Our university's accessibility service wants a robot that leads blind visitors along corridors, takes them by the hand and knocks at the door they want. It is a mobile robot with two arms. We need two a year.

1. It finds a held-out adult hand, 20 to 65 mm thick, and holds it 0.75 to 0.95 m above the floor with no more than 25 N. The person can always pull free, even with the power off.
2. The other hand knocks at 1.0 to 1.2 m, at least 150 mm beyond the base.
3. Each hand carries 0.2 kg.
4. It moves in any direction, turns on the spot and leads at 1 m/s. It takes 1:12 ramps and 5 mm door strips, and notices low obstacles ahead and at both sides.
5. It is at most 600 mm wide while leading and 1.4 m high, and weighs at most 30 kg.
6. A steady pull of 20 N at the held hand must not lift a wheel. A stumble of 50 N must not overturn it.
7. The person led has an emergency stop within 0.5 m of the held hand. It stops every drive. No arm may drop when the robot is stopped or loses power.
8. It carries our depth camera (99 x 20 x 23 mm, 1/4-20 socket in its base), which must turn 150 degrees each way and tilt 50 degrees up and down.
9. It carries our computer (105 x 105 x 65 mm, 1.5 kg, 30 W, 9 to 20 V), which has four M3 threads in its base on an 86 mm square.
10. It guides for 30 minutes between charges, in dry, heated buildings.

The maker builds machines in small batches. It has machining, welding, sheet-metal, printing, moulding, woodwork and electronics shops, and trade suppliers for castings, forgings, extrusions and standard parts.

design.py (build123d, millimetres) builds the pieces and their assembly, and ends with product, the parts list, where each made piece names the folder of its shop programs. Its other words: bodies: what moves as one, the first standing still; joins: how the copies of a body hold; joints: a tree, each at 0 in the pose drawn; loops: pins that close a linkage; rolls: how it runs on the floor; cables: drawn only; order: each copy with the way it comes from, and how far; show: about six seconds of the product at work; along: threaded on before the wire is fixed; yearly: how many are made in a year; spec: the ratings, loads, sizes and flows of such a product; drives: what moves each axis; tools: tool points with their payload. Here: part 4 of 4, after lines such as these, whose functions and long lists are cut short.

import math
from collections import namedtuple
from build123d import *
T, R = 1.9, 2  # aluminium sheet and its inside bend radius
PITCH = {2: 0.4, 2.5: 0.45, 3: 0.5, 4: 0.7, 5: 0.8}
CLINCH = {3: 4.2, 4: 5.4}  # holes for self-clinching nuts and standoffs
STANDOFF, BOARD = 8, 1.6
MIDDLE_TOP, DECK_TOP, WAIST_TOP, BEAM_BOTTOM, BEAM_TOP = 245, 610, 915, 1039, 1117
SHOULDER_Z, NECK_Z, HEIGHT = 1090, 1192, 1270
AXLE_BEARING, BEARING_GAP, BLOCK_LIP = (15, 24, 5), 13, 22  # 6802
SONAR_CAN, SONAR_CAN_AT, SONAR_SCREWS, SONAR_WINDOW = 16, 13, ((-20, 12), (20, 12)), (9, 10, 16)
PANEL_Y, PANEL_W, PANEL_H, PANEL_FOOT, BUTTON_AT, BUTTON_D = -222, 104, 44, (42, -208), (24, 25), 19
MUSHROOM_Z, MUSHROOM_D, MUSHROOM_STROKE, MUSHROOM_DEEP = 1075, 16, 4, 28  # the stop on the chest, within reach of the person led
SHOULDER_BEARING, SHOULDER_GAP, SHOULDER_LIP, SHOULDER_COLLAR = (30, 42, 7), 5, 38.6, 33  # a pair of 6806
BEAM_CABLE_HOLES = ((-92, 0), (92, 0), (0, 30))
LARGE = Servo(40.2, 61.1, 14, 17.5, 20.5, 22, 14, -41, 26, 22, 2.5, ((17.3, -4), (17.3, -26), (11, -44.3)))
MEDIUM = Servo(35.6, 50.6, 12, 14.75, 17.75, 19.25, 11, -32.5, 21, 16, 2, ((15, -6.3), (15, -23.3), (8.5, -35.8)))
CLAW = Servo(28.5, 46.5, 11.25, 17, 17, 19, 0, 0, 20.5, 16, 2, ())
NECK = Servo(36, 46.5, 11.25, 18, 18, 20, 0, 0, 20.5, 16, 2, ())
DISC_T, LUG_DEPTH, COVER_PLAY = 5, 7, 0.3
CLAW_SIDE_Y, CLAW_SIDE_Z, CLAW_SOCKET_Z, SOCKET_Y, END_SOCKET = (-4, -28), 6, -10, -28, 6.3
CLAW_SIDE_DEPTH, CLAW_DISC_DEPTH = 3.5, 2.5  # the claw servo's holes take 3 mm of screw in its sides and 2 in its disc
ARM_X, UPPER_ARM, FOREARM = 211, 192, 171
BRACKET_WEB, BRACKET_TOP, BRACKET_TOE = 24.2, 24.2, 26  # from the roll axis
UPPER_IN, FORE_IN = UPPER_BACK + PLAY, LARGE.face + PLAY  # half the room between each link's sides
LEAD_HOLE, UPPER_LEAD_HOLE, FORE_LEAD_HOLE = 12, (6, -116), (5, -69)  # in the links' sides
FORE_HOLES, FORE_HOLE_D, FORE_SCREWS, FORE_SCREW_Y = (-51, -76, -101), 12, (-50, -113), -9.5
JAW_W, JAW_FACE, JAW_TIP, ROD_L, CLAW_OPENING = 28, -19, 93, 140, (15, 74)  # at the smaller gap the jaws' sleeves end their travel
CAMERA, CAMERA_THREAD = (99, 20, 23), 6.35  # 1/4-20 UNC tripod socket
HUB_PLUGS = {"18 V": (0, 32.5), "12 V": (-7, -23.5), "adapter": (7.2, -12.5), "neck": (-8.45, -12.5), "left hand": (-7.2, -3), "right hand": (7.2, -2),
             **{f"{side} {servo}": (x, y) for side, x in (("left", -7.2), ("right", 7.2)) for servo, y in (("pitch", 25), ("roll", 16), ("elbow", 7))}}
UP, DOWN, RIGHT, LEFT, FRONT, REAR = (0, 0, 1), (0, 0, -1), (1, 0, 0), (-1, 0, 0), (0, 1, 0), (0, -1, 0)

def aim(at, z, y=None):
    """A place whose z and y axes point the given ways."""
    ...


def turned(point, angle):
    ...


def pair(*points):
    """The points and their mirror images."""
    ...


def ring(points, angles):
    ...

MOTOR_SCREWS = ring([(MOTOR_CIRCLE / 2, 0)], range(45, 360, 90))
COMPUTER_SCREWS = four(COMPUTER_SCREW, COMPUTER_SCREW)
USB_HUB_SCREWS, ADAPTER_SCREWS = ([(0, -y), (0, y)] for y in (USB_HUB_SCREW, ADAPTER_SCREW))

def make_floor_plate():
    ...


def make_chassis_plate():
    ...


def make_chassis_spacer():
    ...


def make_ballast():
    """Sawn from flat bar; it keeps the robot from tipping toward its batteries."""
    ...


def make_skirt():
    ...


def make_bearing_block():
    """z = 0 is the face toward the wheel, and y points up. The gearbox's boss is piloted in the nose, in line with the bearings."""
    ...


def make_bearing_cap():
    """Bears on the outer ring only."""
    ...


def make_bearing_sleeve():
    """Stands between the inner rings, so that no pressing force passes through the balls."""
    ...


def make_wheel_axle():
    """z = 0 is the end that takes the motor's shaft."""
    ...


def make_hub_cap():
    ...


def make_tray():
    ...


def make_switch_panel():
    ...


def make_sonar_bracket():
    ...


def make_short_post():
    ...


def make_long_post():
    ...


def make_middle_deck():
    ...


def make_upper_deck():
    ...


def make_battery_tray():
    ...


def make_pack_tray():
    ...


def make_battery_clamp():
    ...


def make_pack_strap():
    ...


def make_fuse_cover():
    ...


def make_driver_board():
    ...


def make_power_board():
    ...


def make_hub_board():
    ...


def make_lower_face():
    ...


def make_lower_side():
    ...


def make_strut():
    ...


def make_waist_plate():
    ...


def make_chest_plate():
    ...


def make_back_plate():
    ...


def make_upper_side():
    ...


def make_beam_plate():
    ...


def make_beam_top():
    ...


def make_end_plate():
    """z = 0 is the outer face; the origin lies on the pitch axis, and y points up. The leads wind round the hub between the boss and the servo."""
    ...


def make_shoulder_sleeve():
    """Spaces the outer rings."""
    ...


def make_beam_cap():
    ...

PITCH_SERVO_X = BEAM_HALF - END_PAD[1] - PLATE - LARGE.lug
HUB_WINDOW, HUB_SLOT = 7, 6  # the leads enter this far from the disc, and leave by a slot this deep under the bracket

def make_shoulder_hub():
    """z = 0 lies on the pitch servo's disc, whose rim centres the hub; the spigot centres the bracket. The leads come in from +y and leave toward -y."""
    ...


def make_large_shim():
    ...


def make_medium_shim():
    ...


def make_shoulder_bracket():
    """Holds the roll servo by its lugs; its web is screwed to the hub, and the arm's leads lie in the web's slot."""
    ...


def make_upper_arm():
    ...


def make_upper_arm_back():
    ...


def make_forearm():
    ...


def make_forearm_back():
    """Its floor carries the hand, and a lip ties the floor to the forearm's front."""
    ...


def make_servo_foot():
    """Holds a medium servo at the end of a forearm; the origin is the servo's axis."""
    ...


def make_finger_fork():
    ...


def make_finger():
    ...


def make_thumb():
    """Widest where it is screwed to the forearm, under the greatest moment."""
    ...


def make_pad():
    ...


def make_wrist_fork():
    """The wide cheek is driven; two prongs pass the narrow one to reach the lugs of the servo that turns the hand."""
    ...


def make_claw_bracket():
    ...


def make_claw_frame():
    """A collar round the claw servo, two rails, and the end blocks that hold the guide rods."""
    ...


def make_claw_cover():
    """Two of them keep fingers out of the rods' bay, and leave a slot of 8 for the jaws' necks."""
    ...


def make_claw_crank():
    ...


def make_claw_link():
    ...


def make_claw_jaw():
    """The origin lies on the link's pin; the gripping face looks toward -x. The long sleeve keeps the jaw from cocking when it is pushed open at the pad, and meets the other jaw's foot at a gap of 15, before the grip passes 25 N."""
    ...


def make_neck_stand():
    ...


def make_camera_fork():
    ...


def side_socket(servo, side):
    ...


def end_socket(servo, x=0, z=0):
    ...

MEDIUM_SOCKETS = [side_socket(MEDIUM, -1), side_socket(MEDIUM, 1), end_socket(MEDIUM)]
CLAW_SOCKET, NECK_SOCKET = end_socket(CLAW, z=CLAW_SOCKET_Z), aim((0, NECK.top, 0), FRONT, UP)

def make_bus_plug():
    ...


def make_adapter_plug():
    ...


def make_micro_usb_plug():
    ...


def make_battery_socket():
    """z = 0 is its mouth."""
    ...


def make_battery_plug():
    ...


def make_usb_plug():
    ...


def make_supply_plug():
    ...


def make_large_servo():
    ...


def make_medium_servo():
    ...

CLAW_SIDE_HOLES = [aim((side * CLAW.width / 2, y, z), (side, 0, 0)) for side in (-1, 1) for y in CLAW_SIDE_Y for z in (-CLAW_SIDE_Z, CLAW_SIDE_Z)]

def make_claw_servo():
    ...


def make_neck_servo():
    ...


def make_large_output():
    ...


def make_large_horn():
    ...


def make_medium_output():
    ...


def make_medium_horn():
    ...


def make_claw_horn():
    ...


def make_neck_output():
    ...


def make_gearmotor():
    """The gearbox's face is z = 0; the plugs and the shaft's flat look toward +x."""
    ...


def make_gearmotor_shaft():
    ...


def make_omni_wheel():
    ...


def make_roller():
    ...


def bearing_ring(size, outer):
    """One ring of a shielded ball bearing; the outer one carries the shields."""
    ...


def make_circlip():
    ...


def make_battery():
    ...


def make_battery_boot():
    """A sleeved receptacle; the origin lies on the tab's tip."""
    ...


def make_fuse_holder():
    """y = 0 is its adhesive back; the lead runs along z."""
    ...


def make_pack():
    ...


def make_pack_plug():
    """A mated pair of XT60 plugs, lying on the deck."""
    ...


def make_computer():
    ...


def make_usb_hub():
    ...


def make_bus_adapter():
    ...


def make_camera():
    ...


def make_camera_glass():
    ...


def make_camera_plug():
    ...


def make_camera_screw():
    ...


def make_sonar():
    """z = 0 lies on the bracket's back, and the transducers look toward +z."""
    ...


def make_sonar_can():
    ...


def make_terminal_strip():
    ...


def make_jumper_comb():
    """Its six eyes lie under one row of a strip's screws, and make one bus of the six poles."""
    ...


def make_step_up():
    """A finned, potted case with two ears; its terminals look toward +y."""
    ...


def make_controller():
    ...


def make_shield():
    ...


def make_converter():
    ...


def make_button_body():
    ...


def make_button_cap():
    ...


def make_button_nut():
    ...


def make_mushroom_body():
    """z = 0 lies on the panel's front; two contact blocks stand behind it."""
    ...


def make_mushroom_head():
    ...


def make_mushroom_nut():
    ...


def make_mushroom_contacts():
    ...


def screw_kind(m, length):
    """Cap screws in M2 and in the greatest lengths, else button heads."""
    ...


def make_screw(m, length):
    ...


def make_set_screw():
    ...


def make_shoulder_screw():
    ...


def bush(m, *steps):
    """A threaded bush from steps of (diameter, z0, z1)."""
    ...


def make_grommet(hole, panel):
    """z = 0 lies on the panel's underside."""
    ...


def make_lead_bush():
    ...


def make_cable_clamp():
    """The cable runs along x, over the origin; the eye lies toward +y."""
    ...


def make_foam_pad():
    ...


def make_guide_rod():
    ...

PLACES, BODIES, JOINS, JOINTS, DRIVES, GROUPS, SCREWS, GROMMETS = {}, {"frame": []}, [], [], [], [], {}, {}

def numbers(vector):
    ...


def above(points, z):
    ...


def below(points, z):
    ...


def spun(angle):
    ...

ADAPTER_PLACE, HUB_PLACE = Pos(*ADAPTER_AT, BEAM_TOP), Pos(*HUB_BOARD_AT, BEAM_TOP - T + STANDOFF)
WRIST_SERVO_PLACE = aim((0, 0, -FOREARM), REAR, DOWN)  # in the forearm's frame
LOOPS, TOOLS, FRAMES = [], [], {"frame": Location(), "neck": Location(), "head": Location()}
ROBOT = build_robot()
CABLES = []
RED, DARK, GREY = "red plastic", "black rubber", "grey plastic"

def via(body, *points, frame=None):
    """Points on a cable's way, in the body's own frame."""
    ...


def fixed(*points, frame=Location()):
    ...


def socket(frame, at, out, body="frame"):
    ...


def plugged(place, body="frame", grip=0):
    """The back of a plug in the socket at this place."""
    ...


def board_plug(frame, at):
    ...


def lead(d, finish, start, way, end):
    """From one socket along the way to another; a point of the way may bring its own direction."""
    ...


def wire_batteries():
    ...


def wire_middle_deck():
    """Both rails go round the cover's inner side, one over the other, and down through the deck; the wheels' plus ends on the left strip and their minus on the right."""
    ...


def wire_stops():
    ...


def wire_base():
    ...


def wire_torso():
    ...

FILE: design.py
def wire_arm(side):
    """Four leads run under the cap into the beam. One ends at the pitch servo; three lie in a loose turn round the hub and go through it."""
    sign, shoulder, upper, fore = -1 if side == "left" else 1, f"{side} shoulder", f"{side} upper arm", f"{side} forearm"
    out = lambda *points: [(sign * x, y, z) for x, y, z in points]
    pitch = spun(90 - 90 * sign) * aim((PITCH_SERVO_X, 0, SHOULDER_Z), RIGHT, UP)
    roll, elbow = FRAMES[shoulder] * aim((0, 0, 0), FRONT, UP), FRAMES[upper] * aim((0, 0, -UPPER_ARM), (sign, 0, 0), DOWN)
    wrist, window, slot = FRAMES[fore] * WRIST_SERVO_PLACE, PITCH_SERVO_X + LARGE.face + HUB_WINDOW, T - BRACKET_WEB
    starts, ways = {}, {}
    for k, (name, (u, v)) in enumerate(zip(("pitch", "roll", "elbow", "hand"), ((1.6, 1.6), (-1.6, 1.6), (1.6, -1.6), (-1.6, -1.6)))):
        starts[name] = board_plug(HUB_PLACE, HUB_PLUGS[f"{side} {name}"])
        under_cap = [(60, 20 - 7 * k, 1144.5)] if sign > 0 else [(20, 23.5 - 3.5 * k, 1146 + k), (-22, 23 - 3.2 * k, 1146), (-60, 16 - 5 * k, 1144)]
        ways[name] = fixed(*under_cap, *out((BEAM_CABLE_HOLES[1][0] - 6 + u, 8 - 4 * k, 1139 + u))) + [socket(Pos(sign * BEAM_CABLE_HOLES[1][0], 0), (sign * u, v, BEAM_TOP - T / 2), DOWN)]
    for name, o in (("roll", 0), ("elbow", -3), ("hand", 3)):
        loop = out((86 - o, -2, 1080), (84 - o, -12, 1050 - o), (100, -32 - o, 1052), (116, -35 - o, 1080), (144, -38 - o, 1078), (window + o - 1, -24, 1072))  # slack for the shoulder's pitch
        turn = [(window + o - 1, *turned((r, 0), a)) for r, a in ((20.5, -85), (21, -45), (21, 0), (22.5, 42))]
        u, v = 0.55 * o, 1 if o else -1.8  # the three leads' places in the bush
        bore = [(window + 0.8 * u, v + 5.5, 19.5), (window + u, v, 13), (window + u + 1, v, u + 4), (window + u + 9, v, u - 0.5), (ARM_X + slot - 9, o, -1 if o else 1)]
        ways[name] += fixed(*loop) + via(shoulder, *out(*turn, *bore), frame=Pos(0, 0, SHOULDER_Z))
        ways[name] += [socket(FRAMES[shoulder], (sign * slot, o, z), DOWN, shoulder) for z in (-10, -44)]
    for name, o, drop in (("elbow", -3, 3.5), ("hand", 3, 0)):  # slack for the shoulder's roll
        ways[name] += via(upper, *out((-17, o, -61 - drop / 2), *[(*turned((11, 11), 90 * k), -61 - 4.5 * k - drop) for k in range(2, 11)]))
    lead(3, DARK, starts["pitch"], ways["pitch"] + fixed(*out((99, -6, 1086), (104, -24, 1064), (120, -36, 1058))), plugged(pitch * side_socket(LARGE, -sign)))
    lead(3, DARK, starts["roll"], ways["roll"] + via(shoulder, *out((-7, 0, -58))), plugged(roll * end_socket(LARGE, -sign * END_SOCKET), shoulder))
    lead(3, DARK, starts["elbow"], ways["elbow"] + via(upper, *out((2, -4, -122))), plugged(elbow * end_socket(LARGE, -sign * END_SOCKET), upper))
    start, way = starts["hand"], ways["hand"] + via(upper, *out((5, -5, -111))) + [socket(FRAMES[upper], (sign * (UPPER_IN + 1), *UPPER_LEAD_HOLE), (sign, 0.3, -0.2), upper)]
    if side == "right":  # down the front, through the forearm, and round to the gripper servo's outer side
        way += via(upper, (36, 13, -124), (34, 38, -150), (12, 52, -192))
        way += via(fore, (0, 38, -40), (0, 19, FORE_HOLES[0]), (0, 4, -61), (0, 4, -91), (0, 19, FORE_HOLES[2]), (9, 33, -107), (34, 24, -124), (34, 2, -141))
        lead(3, DARK, start, way, plugged(wrist * MEDIUM_SOCKETS[0], fore))
    else:  # under the elbow to the inner side, and down the forearm
        way += via(upper, (-31, 12, -132), (-29, 2, -190), (-20, -12, -222), (12, -18, -233))
        way += via(fore, (30, -22, -12), (38, 2, -52), (FORE_IN + 1, *FORE_LEAD_HOLE), (3, 2, -92))
        lead(3, DARK, start, way, plugged(wrist * MEDIUM_SOCKETS[2], fore))
        turn, claw = FRAMES["left wrist"], FRAMES["left hand"]
        way = via(fore, (-35, 10, -140), (-32, 48, -152)) + via("left wrist", (0, -68, -20))
        lead(3, DARK, plugged(wrist * MEDIUM_SOCKETS[1], fore), way, plugged(turn * MEDIUM_SOCKETS[2], "left wrist"))
        way = via("left wrist", (38, -28, -6), (54, -52, -6), (42, -80, 12), (16, -84, 36)) + via("left hand", (0, -60, -8))  # slack for the hand's turn
        lead(3, DARK, plugged(turn * MEDIUM_SOCKETS[1], "left wrist"), way, plugged(claw * CLAW_SOCKET, "left hand"))


wire_batteries()
wire_middle_deck()
wire_stops()
wire_base()
wire_torso()
wire_arm("left")
wire_arm("right")

# ---------------------------------------------------------------- the product

def made(name, material, finish):
    return {"folder": name.lower().replace(" ", "_"), "material": material, "finish": finish}


def unit(name, material, finish, grams, threads=()):
    return {"bought": name, "material": material, "finish": finish, "grams": grams, **({"threads": list(threads)} if threads else {})}


def threads(places, m, depth, pitch=None, male=False):
    return [{"male": male, "d": m, "pitch": pitch or PITCH[m], "from": numbers(at.position), "to": numbers((at * Pos(0, 0, -depth)).position)} for at in places]


def lug_threads(servo):
    return threads(above(pair(*servo.lugs), servo.lug) + below(pair(*servo.lugs), -servo.lug), 2.5, LUG_DEPTH)


def disc_threads(servo, idler=True, depth=DISC_T):
    circle = ring([(servo.circle / 2, 0)], range(0, 360, 45))
    return threads(above(circle, servo.face) + below(circle, -servo.face) * idler, servo.thread, depth)


SHEET, BAR, BRIGHT, BLACK = "aluminium 5052-H32", "aluminium 6061-T6", "aluminium", "black paint"
# The RX servos run on the 18 V rail, for which their figures hold. As it leads, the left arm asks 1.3 N m of shoulder and elbow, and 2 with its
#     payload; held level it asks 2.9 and 4, so that is a passing pose. The hand guides and bears no weight: while it leads, the servos' torque is
#     limited to what they hold for good, and the arm yields to a person who leans on it.
LARGE_SERVO = "bus servo RX-64 size, 12 to 18 V, 5.7 N m stall, 200:1 gears, with driver and position sensor"
WRIST_SERVO = "bus servo MX-28 size, 12 V, 2.5 N m stall, 193:1 gears, with driver and 12-bit encoder"
GRIPPER_SERVO = "bus servo RX-28 size, 12 to 18 V, 3.77 N m stall, 193:1 gears, with driver and position sensor"
CLAW_SERVO = "bus servo XM430 size, 12 V, 4.1 N m stall, 353:1 gears, with driver and 12-bit encoder"
NECK_SERVO = "two-axis bus servo 2XC430 size, 12 V, 1.8 N m stall, 257:1 gears, with drivers and encoders"
GEARMOTOR = "planetary gear motor 42 mm, 12 V 5.5 A, 68.6 mN m motor, 27:1, 200 rpm, 1.5 N m, encoder"
OMNI_WHEEL = "omni wheel 100 x 38, two rows of four rollers, 20 kg"
DEPTH_CAMERA = "depth camera D415 size, USB 5 V 2 W, with its lead"
SONAR = "single-signal ultrasonic range sensor 5 V 15 mA"  # its ping and its echo share one line
START_BUTTON = "green panel push button 19 mm, momentary, 2 NO, 5 A"
STOP_BUTTON = "red panel stop button 19 mm, latching, 2 NC, 5 A"
MUSHROOM = "emergency stop button 16 mm, 30 mm head, twist release, 2 NC"
BUS_STRIP = "barrier terminal strip, 6 poles at 12 mm, 30 A, with a sleeved six-hole jumper bar fitted"

PIECES = {
    **{name: made(name, SHEET, BLACK) for name in ("Floor plate", "Chassis plate", "Skirt", "Switch panel", "Upper deck", "Battery tray", "Battery clamp", "Fuse cover",
                                                    "Beam top", "Servo foot", "Wrist fork", "Medium shim", "Claw bracket")},
    **{name: made(name, SHEET, BRIGHT) for name in ("Hub cap", "Tray", "Sonar bracket", "Middle deck", "Lower face", "Lower side", "Strut", "Waist plate", "Chest plate",
                                                     "Back plate", "Upper side", "Beam plate", "Beam cap", "Large shim", "Shoulder bracket", "Upper arm", "Upper arm back", "Forearm",
                                                     "Forearm back", "Finger fork", "Finger", "Thumb", "Bearing cap")},
    **{name: made(name, BAR, BRIGHT) for name in ("Chassis spacer", "Bearing block", "Bearing sleeve", "End plate", "Shoulder sleeve", "Shoulder hub")},
    **{name: made(name, "aluminium 6063-T6", BRIGHT) for name in ("Short post", "Long post")},
    **{name: made(name, "PETG", "black plastic") for name in ("Claw frame", "Claw cover", "Claw crank", "Claw link", "Claw jaw", "Neck stand", "Camera fork", "Pack tray", "Pack strap")},
    **{name: made(name, "FR4", "green plastic") for name in ("Driver board", "Power board", "Hub board")},
    "Wheel axle": made("Wheel axle", "stainless steel 303", "stainless steel"),
    "Ballast": made("Ballast", "steel S235", BLACK),
    "Pad": made("Pad", "rubber NR", "black rubber"),
    "Large servo": unit(LARGE_SERVO, "plastic", "black plastic", 113, lug_threads(LARGE)),
    "Large servo output": unit(LARGE_SERVO, "aluminium", BRIGHT, 16, disc_threads(LARGE)),
    "Large servo horn": unit(LARGE_SERVO, "aluminium", BRIGHT, 12, disc_threads(LARGE, False)),
    "Wrist servo": unit(WRIST_SERVO, "plastic", "black plastic", 65, lug_threads(MEDIUM)),
    "Wrist servo output": unit(WRIST_SERVO, "aluminium", BRIGHT, 10, disc_threads(MEDIUM)),
    "Wrist servo horn": unit(WRIST_SERVO, "aluminium", BRIGHT, 7, disc_threads(MEDIUM, False)),
    "Gripper servo": unit(GRIPPER_SERVO, "plastic", "black plastic", 65, lug_threads(MEDIUM)),
    "Gripper servo output": unit(GRIPPER_SERVO, "aluminium", BRIGHT, 10, disc_threads(MEDIUM)),
    "Claw servo": unit(CLAW_SERVO, "aluminium", "black plastic", 75, threads(CLAW_SIDE_HOLES, 2.5, CLAW_SIDE_DEPTH)),
    "Claw servo horn": unit(CLAW_SERVO, "aluminium", BRIGHT, 7, disc_threads(CLAW, False, CLAW_DISC_DEPTH)),
    "Neck servo": unit(NECK_SERVO, "plastic", "black plastic", 86),
    "Neck servo output": unit(NECK_SERVO, "aluminium", "grey plastic", 7, disc_threads(NECK)),
    "Gearmotor": unit(GEARMOTOR, "steel", "grey zinc steel", 640, threads(above(MOTOR_SCREWS, 0), 4, 8)),
    "Gearmotor shaft": unit(GEARMOTOR, "steel C45", "steel", 12),
    "Omni wheel": unit(OMNI_WHEEL, "PA6", "#1c9ad6 plastic", 200),
    "Omni roller": unit(OMNI_WHEEL, "polyurethane", "#b9b4a2 plastic", 8),
    "Axle bearing outer ring": {"bought": "BEARING 6802"},
    "Axle bearing inner ring": {"bought": "BEARING 6802"},
    "Shoulder bearing outer ring": unit("thin section bearing 30 x 42 x 7, radial, 2.9 kN", "bearing steel", "ground steel", 15),
    "Shoulder bearing inner ring": unit("thin section bearing 30 x 42 x 7, radial, 2.9 kN", "bearing steel", "ground steel", 10),
    "Circlip": unit("shaft circlip DIN 471 15 x 1, groove 14.3 x 1.1", "spring steel", "blackened spring steel", 0.7),
    "Battery": unit("sealed lead-acid battery 12 V 7 Ah, 151 x 65 x 94, F2 tabs", "ABS", "black plastic", 2300),
    "Battery socket": unit("XT60 angled board socket, male, 30 A", "brass and PA6", "#e8a53c plastic", 4.5),
    "Battery plug": unit("XT60 plug with sheath, female, 30 A, 1000 matings", "brass and PA6", "#e8a53c plastic", 4.5),
    "Lithium pack": unit("lithium polymer battery pack 11.1 V 5800 mAh, with protection board and thermistor", "plastic", "#5a1c20 plastic", 450),
    "Pack plug": unit("XT60 plug pair 60 A", "PA6", "#e8a53c plastic", 8),
    "Bus plug": unit("keyed crimp plug, four ways, 2.5 mm pitch", "PA6", "white plastic", 0.3),
    "Adapter plug": unit("keyed crimp plug, four ways, 2 mm pitch", "PA6", "white plastic", 0.2),
    "Micro USB plug": unit("moulded USB micro-B plug of a lead", "plastic", "black plastic", 2),
    "USB plug": unit("moulded USB type A plug of a lead", "plastic", "black plastic", 4),
    "Supply plug": unit("barrel plug 5.5 x 2.5, 5 A", "plastic", "black plastic", 4),
    "Computer": unit("embedded graphics computer 105 x 105 x 65, 9 to 20 V 30 W, with fan", "aluminium", BLACK, 1500, threads(below(COMPUTER_SCREWS, 0), 3, 7)),
    "USB hub": unit("USB hub, four ports, 5 V", "ABS", "black plastic", 45, threads(below(USB_HUB_SCREWS, 0), 3, 7)),
    "Bus adapter": unit("USB to RS-485 and TTL bus adapter, 5 V", "ABS", "dark grey plastic", 9, threads(below(ADAPTER_SCREWS, 0), 3, 7)),
    "Camera": unit(DEPTH_CAMERA, "aluminium", BRIGHT, 65, threads(below([(0, 0)], 0), CAMERA_THREAD, 8, 1.27)),
    "Camera glass": unit(DEPTH_CAMERA, "glass", "black plastic", 7),
    "Camera plug": unit(DEPTH_CAMERA, "plastic", "black plastic", 4),
    "Camera screw": unit("knurled camera thumb screw 1/4-20 x 8", "steel", "blackened steel", 9, threads([Location()], CAMERA_THREAD, 8, 1.27, male=True)),
    "Sonar": unit(SONAR, "FR4", "#1f4f8f plastic", 6, threads(above(SONAR_SCREWS, 0), 2.5, 6.6)),
    "Sonar transducer": unit(SONAR, "aluminium", "dark grey paint", 1.5),
    "Terminal strip": unit(BUS_STRIP, "bakelite", "black plastic", 50),
    "Jumper comb": unit(BUS_STRIP, "brass", "nickel", 7),
    "Plus boot": unit("fully insulated push-on receptacle 6.3 x 0.8 for 2.5 mm2, 24 A, red", "PA6", "red plastic", 1),
    "Minus boot": unit("fully insulated push-on receptacle 6.3 x 0.8 for 2.5 mm2, 24 A, black", "PA6", "black plastic", 1),
    "Fuse holder": unit("in-line holder with mini blade fuse 20 A, 32 V, on an adhesive pad", "PA6", "black plastic", 8),
    "Step-up converter": unit("potted step-up converter, 10 to 15 V in, 18 V 10 A out, with current limit and undervoltage cut-off", "aluminium", BRIGHT, 280),
    "Controller": unit("microcontroller board Uno R3 size, 8 bit, 16 MHz, 7 to 12 V 0.5 W", "FR4", "#0f6f9a plastic", 25),
    "Expansion board": unit("stacking I/O expansion board for Uno R3, 5 V", "FR4", "black plastic", 28),
    "Converter": unit("step-down converter module, 12 V to 9 V and 6 V, 3 A, with input fuse", "FR4", "#2c9a6a plastic", 22),
    "Start button": unit(START_BUTTON, "PA6", "black plastic", 16, threads([Location()], BUTTON_D, 16, 1, male=True)),
    "Start button cap": unit(START_BUTTON, "PC", "green plastic", 2),
    "Stop button": unit(STOP_BUTTON, "PA6", "black plastic", 16, threads([Location()], BUTTON_D, 16, 1, male=True)),
    "Stop button cap": unit(STOP_BUTTON, "PC", "red plastic", 2),
    "Button nut": unit("panel nut M19 x 1", "nickel brass", "nickel", 4, threads([Pos(0, 0, -T)], BUTTON_D, 3, 1)),
    "Mushroom stop": unit(MUSHROOM, "PA6", "black plastic", 5, threads([Location()], MUSHROOM_D, 9.5, 1, male=True)),
    "Mushroom stop head": unit(MUSHROOM, "PA6", "red plastic", 6),
    "Mushroom stop nut": unit(MUSHROOM, "PA6", "grey plastic", 1.5, threads([Pos(0, 0, -T)], MUSHROOM_D, 4, 1)),
    "Mushroom stop contacts": unit(MUSHROOM, "PA6", "grey plastic", 5),
    "Guide rod": unit(f"hardened ground guide rod 4 h6 x {ROD_L}", "hardened shaft steel", "ground steel", 14),
    "Shoulder screw": unit("shoulder screw 4 x 6, M3, 12.9", "alloy steel 12.9", "blackened steel", 1.7, threads([Pos(0, 0, -1.5)], 3, 5.5, male=True)),
    "Lead bush": unit("plain nylon bush 8 x 10 x 8", "PA6", "white plastic", 0.3),
    "Cable clamp": unit("nylon cable clamp, P shape, for 6 mm, 8 wide, M3", "PA6", "black plastic", 0.5),
    "Foam pad": unit("self-adhesive foam strip 12 x 5, cut to 20", "foam EPDM", "black rubber", 0.2),
    "Set screw": {"bought": "ISO4026 M4x5"},
    "Clinch nut M3": {"bought": "CLINCH M3"},
    "Clinch nut M4": {"bought": "CLINCH M4"},
    "Standoff": {"bought": f"STANDOFF M3x{STANDOFF}"},
    "Insert": {"bought": "INSERT M3x6"},
    **{name: unit(f"open cable grommet for hole {hole}, panel {panel}", "rubber EPDM", "black rubber", 0.6 if hole < 20 else 8) for name, (hole, panel) in GROMMETS.items()},
    **{name: {"bought": f"{screw_kind(m, length)} M{m}x{length}"} for name, (m, length) in SCREWS.items()},
}


def left_arm(pitch=0, roll=0, elbow=0, wrist=0, turn=0, claw=35):
    return {"left shoulder pitch": pitch, "left shoulder roll": roll, "left elbow": elbow, "left wrist bend": wrist, "left hand turn": turn, "left claw": claw}


def copies(piece, shape):
    return [at * shape for at in PLACES[piece]]


if __name__ == "__main__":
    assembly = Compound(children=[
        *copies("Floor plate", make_floor_plate()),  # Floor plate
        *copies("Chassis plate", make_chassis_plate()),  # Chassis plate
        *copies("Skirt", make_skirt()),  # Skirt
        *copies("Switch panel", make_switch_panel()),  # Switch panel
        *copies("Upper deck", make_upper_deck()),  # Upper deck
        *copies("Battery tray", make_battery_tray()),  # Battery tray
        *copies("Battery clamp", make_battery_clamp()),  # Battery clamp
        *copies("Fuse cover", make_fuse_cover()),  # Fuse cover
        *copies("Beam top", make_beam_top()),  # Beam top
        *copies("Servo foot", make_servo_foot()),  # Servo foot
        *copies("Wrist fork", make_wrist_fork()),  # Wrist fork
        *copies("Medium shim", make_medium_shim()),  # Medium shim
        *copies("Claw bracket", make_claw_bracket()),  # Claw bracket
        *copies("Hub cap", make_hub_cap()),  # Hub cap
        *copies("Tray", make_tray()),  # Tray
        *copies("Sonar bracket", make_sonar_bracket()),  # Sonar bracket
        *copies("Middle deck", make_middle_deck()),  # Middle deck
        *copies("Lower face", make_lower_face()),  # Lower face
        *copies("Lower side", make_lower_side()),  # Lower side
        *copies("Strut", make_strut()),  # Strut
        *copies("Waist plate", make_waist_plate()),  # Waist plate
        *copies("Chest plate", make_chest_plate()),  # Chest plate
        *copies("Back plate", make_back_plate()),  # Back plate
        *copies("Upper side", make_upper_side()),  # Upper side
        *copies("Beam plate", make_beam_plate()),  # Beam plate
        *copies("Beam cap", make_beam_cap()),  # Beam cap
        *copies("Large shim", make_large_shim()),  # Large shim
        *copies("Shoulder bracket", make_shoulder_bracket()),  # Shoulder bracket
        *copies("Upper arm", make_upper_arm()),  # Upper arm
        *copies("Upper arm back", make_upper_arm_back()),  # Upper arm back
        *copies("Forearm", make_forearm()),  # Forearm
        *copies("Forearm back", make_forearm_back()),  # Forearm back
        *copies("Finger fork", make_finger_fork()),  # Finger fork
        *copies("Finger", make_finger()),  # Finger
        *copies("Thumb", make_thumb()),  # Thumb
        *copies("Bearing cap", make_bearing_cap()),  # Bearing cap
        *copies("Chassis spacer", make_chassis_spacer()),  # Chassis spacer
        *copies("Bearing block", make_bearing_block()),  # Bearing block
        *copies("Bearing sleeve", make_bearing_sleeve()),  # Bearing sleeve
        *copies("End plate", make_end_plate()),  # End plate
        *copies("Shoulder sleeve", make_shoulder_sleeve()),  # Shoulder sleeve
        *copies("Shoulder hub", make_shoulder_hub()),  # Shoulder hub
        *copies("Short post", make_short_post()),  # Short post
        *copies("Long post", make_long_post()),  # Long post
        *copies("Claw frame", make_claw_frame()),  # Claw frame
        *copies("Claw cover", make_claw_cover()),  # Claw cover
        *copies("Claw crank", make_claw_crank()),  # Claw crank
        *copies("Claw link", make_claw_link()),  # Claw link
        *copies("Claw jaw", make_claw_jaw()),  # Claw jaw
        *copies("Neck stand", make_neck_stand()),  # Neck stand
        *copies("Camera fork", make_camera_fork()),  # Camera fork
        *copies("Pack tray", make_pack_tray()),  # Pack tray
        *copies("Pack strap", make_pack_strap()),  # Pack strap
        *copies("Driver board", make_driver_board()),  # Driver board
        *copies("Power board", make_power_board()),  # Power board
        *copies("Hub board", make_hub_board()),  # Hub board
        *copies("Wheel axle", make_wheel_axle()),  # Wheel axle
        *copies("Ballast", make_ballast()),  # Ballast
        *copies("Pad", make_pad()),  # Pad
        *copies("Large servo", make_large_servo()),  # Large servo
        *copies("Large servo output", make_large_output()),  # Large servo output
        *copies("Large servo horn", make_large_horn()),  # Large servo horn
        *copies("Wrist servo", make_medium_servo()),  # Wrist servo
        *copies("Wrist servo output", make_medium_output()),  # Wrist servo output
        *copies("Wrist servo horn", make_medium_horn()),  # Wrist servo horn
        *copies("Gripper servo", make_medium_servo()),  # Gripper servo
        *copies("Gripper servo output", make_medium_output()),  # Gripper servo output
        *copies("Claw servo", make_claw_servo()),  # Claw servo
        *copies("Claw servo horn", make_claw_horn()),  # Claw servo horn
        *copies("Neck servo", make_neck_servo()),  # Neck servo
        *copies("Neck servo output", make_neck_output()),  # Neck servo output
        *copies("Gearmotor", make_gearmotor()),  # Gearmotor
        *copies("Gearmotor shaft", make_gearmotor_shaft()),  # Gearmotor shaft
        *copies("Omni wheel", make_omni_wheel()),  # Omni wheel
        *copies("Omni roller", make_roller()),  # Omni roller
        *copies("Axle bearing outer ring", bearing_ring(AXLE_BEARING, outer=True)),  # Axle bearing outer ring
        *copies("Axle bearing inner ring", bearing_ring(AXLE_BEARING, outer=False)),  # Axle bearing inner ring
        *copies("Shoulder bearing outer ring", bearing_ring(SHOULDER_BEARING, outer=True)),  # Shoulder bearing outer ring
        *copies("Shoulder bearing inner ring", bearing_ring(SHOULDER_BEARING, outer=False)),  # Shoulder bearing inner ring
        *copies("Circlip", make_circlip()),  # Circlip
        *copies("Battery", make_battery()),  # Battery
        *copies("Battery socket", make_battery_socket()),  # Battery socket
        *copies("Battery plug", make_battery_plug()),  # Battery plug
        *copies("Plus boot", make_battery_boot()),  # Plus boot
        *copies("Minus boot", make_battery_boot()),  # Minus boot
        *copies("Fuse holder", make_fuse_holder()),  # Fuse holder
        *copies("Lithium pack", make_pack()),  # Lithium pack
        *copies("Pack plug", make_pack_plug()),  # Pack plug
        *copies("Bus plug", make_bus_plug()),  # Bus plug
        *copies("Adapter plug", make_adapter_plug()),  # Adapter plug
        *copies("Micro USB plug", make_micro_usb_plug()),  # Micro USB plug
        *copies("USB plug", make_usb_plug()),  # USB plug
        *copies("Supply plug", make_supply_plug()),  # Supply plug
        *copies("Computer", make_computer()),  # Computer
        *copies("USB hub", make_usb_hub()),  # USB hub
        *copies("Bus adapter", make_bus_adapter()),  # Bus adapter
        *copies("Camera", make_camera()),  # Camera
        *copies("Camera glass", make_camera_glass()),  # Camera glass
        *copies("Camera plug", make_camera_plug()),  # Camera plug
        *copies("Camera screw", make_camera_screw()),  # Camera screw
        *copies("Sonar", make_sonar()),  # Sonar
        *copies("Sonar transducer", make_sonar_can()),  # Sonar transducer
        *copies("Terminal strip", make_terminal_strip()),  # Terminal strip
        *copies("Jumper comb", make_jumper_comb()),  # Jumper comb
        *copies("Step-up converter", make_step_up()),  # Step-up converter
        *copies("Controller", make_controller()),  # Controller
        *copies("Expansion board", make_shield()),  # Expansion board
        *copies("Converter", make_converter()),  # Converter
        *copies("Start button", make_button_body()),  # Start button
        *copies("Start button cap", make_button_cap()),  # Start button cap
        *copies("Stop button", make_button_body()),  # Stop button
        *copies("Stop button cap", make_button_cap()),  # Stop button cap
        *copies("Button nut", make_button_nut()),  # Button nut
        *copies("Mushroom stop", make_mushroom_body()),  # Mushroom stop
        *copies("Mushroom stop head", make_mushroom_head()),  # Mushroom stop head
        *copies("Mushroom stop nut", make_mushroom_nut()),  # Mushroom stop nut
        *copies("Mushroom stop contacts", make_mushroom_contacts()),  # Mushroom stop contacts
        *copies("Guide rod", make_guide_rod()),  # Guide rod
        *copies("Shoulder screw", make_shoulder_screw()),  # Shoulder screw
        *copies("Lead bush", make_lead_bush()),  # Lead bush
        *copies("Cable clamp", make_cable_clamp()),  # Cable clamp
        *copies("Foam pad", make_foam_pad()),  # Foam pad
        *copies("Set screw", make_set_screw()),  # Set screw
        *copies("Clinch nut M3", bush(3, (CLINCH[3], -0.9, 0), (6.3, 0, 1.5))),  # Clinch nut M3
        *copies("Clinch nut M4", bush(4, (CLINCH[4], -0.9, 0), (7.9, 0, 2))),  # Clinch nut M4
        *copies("Standoff", bush(3, (CLINCH[3], 0, STANDOFF))),  # Standoff
        *copies("Insert", bush(3, (4, -6, 0))),  # Insert
        *copies("Grommet 60 x 5", make_grommet(60, 5)),  # Grommet 60 x 5
        *copies("Grommet 60 x 3", make_grommet(60, 3)),  # Grommet 60 x 3
        *copies("Grommet 12 x 2", make_grommet(12, 2)),  # Grommet 12 x 2
        *copies("Grommet 12 x 4", make_grommet(12, 4)),  # Grommet 12 x 4
        *copies("Screw M4x8", make_screw(4, 8)),  # Screw M4x8
        *copies("Screw M3x8", make_screw(3, 8)),  # Screw M3x8
        *copies("Screw M4x35", make_screw(4, 35)),  # Screw M4x35
        *copies("Screw M4x12", make_screw(4, 12)),  # Screw M4x12
        *copies("Screw M5x16", make_screw(5, 16)),  # Screw M5x16
        *copies("Screw M3x6", make_screw(3, 6)),  # Screw M3x6
        *copies("Screw M4x16", make_screw(4, 16)),  # Screw M4x16
        *copies("Screw M2.5x6", make_screw(2.5, 6)),  # Screw M2.5x6
        *copies("Screw M4x10", make_screw(4, 10)),  # Screw M4x10
        *copies("Screw M3x10", make_screw(3, 10)),  # Screw M3x10
        *copies("Screw M2x8", make_screw(2, 8)),  # Screw M2x8
        *copies("Screw M2x6", make_screw(2, 6)),  # Screw M2x6
        *copies("Screw M2.5x16", make_screw(2.5, 16)),  # Screw M2.5x16
        *copies("Screw M2.5x10", make_screw(2.5, 10)),  # Screw M2.5x10
        *copies("Screw M3x5", make_screw(3, 5)),  # Screw M3x5
        *copies("Screw M2.5x8", make_screw(2.5, 8)),  # Screw M2.5x8
        *copies("Screw M2.5x5", make_screw(2.5, 5)),  # Screw M2.5x5
        *copies("Screw M4x50", make_screw(4, 50)),  # Screw M4x50
    ])

product = {
    "name": "Dual-arm guide robot on three omni wheels",
    "yearly": 2,
    "pieces": PIECES,
    "bodies": BODIES,
    # Screws in servos, wheels, axles and the claw also get medium thread lock, which is not listed
    # The pack's plug hangs on its short, stiff leads as much as it rests on the deck
    "joins": JOINS,
    # Each range is the joint's own; the computer keeps the hands off the struts, and off the upper deck except to lay them down.
    # It stands on a slope of 14 degrees as drawn, and of 12 with both arms raised and back. A pull of 33 N at the claw, toward the left rear, lifts a wheel;
    # the floor plate's rim then catches it after 6 degrees and holds to 64 N.
    "joints": JOINTS,
    "loops": LOOPS,
    # The claw's current limit of 0.5 A gives 0.9 N m, which holds a person's hand with about 20 N; without power its jaws are pushed open at the pads.
    # The right gripper is set to a third of its stall torque, and the hand's turn to half.
    # The controller ramps the wheels at 0.5 m/s2, a fifth of what would lift one of them as drawn, and a quarter with both arms raised and back.
    "drives": DRIVES,
    "tools": TOOLS,
    # It rolls any way and turns on the spot; the two front wheels drive it ahead, at up to 1.2 m/s
    "rolls": {"along": [0, 1, 0], "wheels": [[f"wheel {k}", f"Omni wheel-{k}", *[f"Omni roller-{8 * k - n}" for n in range(8)]] for k in (1, 2, 3)]},
    "cables": CABLES,
    "order": GROUPS + ROBOT.steps,
    "show": [
        {"move": {"neck yaw": 40, "neck pitch": -25, **left_arm(20, 15, -15, 0, 90, -29)}, "seconds": 1.2},
        {"move": left_arm(20, 15, -15, -25, 90), "seconds": 0.8},
        {"move": {"roll": 500, "neck yaw": 0, "neck pitch": 0, **left_arm()}, "seconds": 1.5},
        {"move": {"neck yaw": -35, "right shoulder pitch": 50, "right shoulder roll": 20, "right elbow": 80, "right gripper": 45, **left_arm()}, "seconds": 1.2},
        {"move": {"right elbow": 50, "right gripper": -5, **left_arm()}, "seconds": 0.5},
        {"move": {"right elbow": 80, **left_arm()}, "seconds": 0.4},
        {"move": {"right elbow": 50, **left_arm()}, "seconds": 0.4},
    ],
    "spec": {"grams": 29000, "size": [None, None, HEIGHT], "volts": 12, "mates": [["Camera-1", "1/4-20"]]},
}
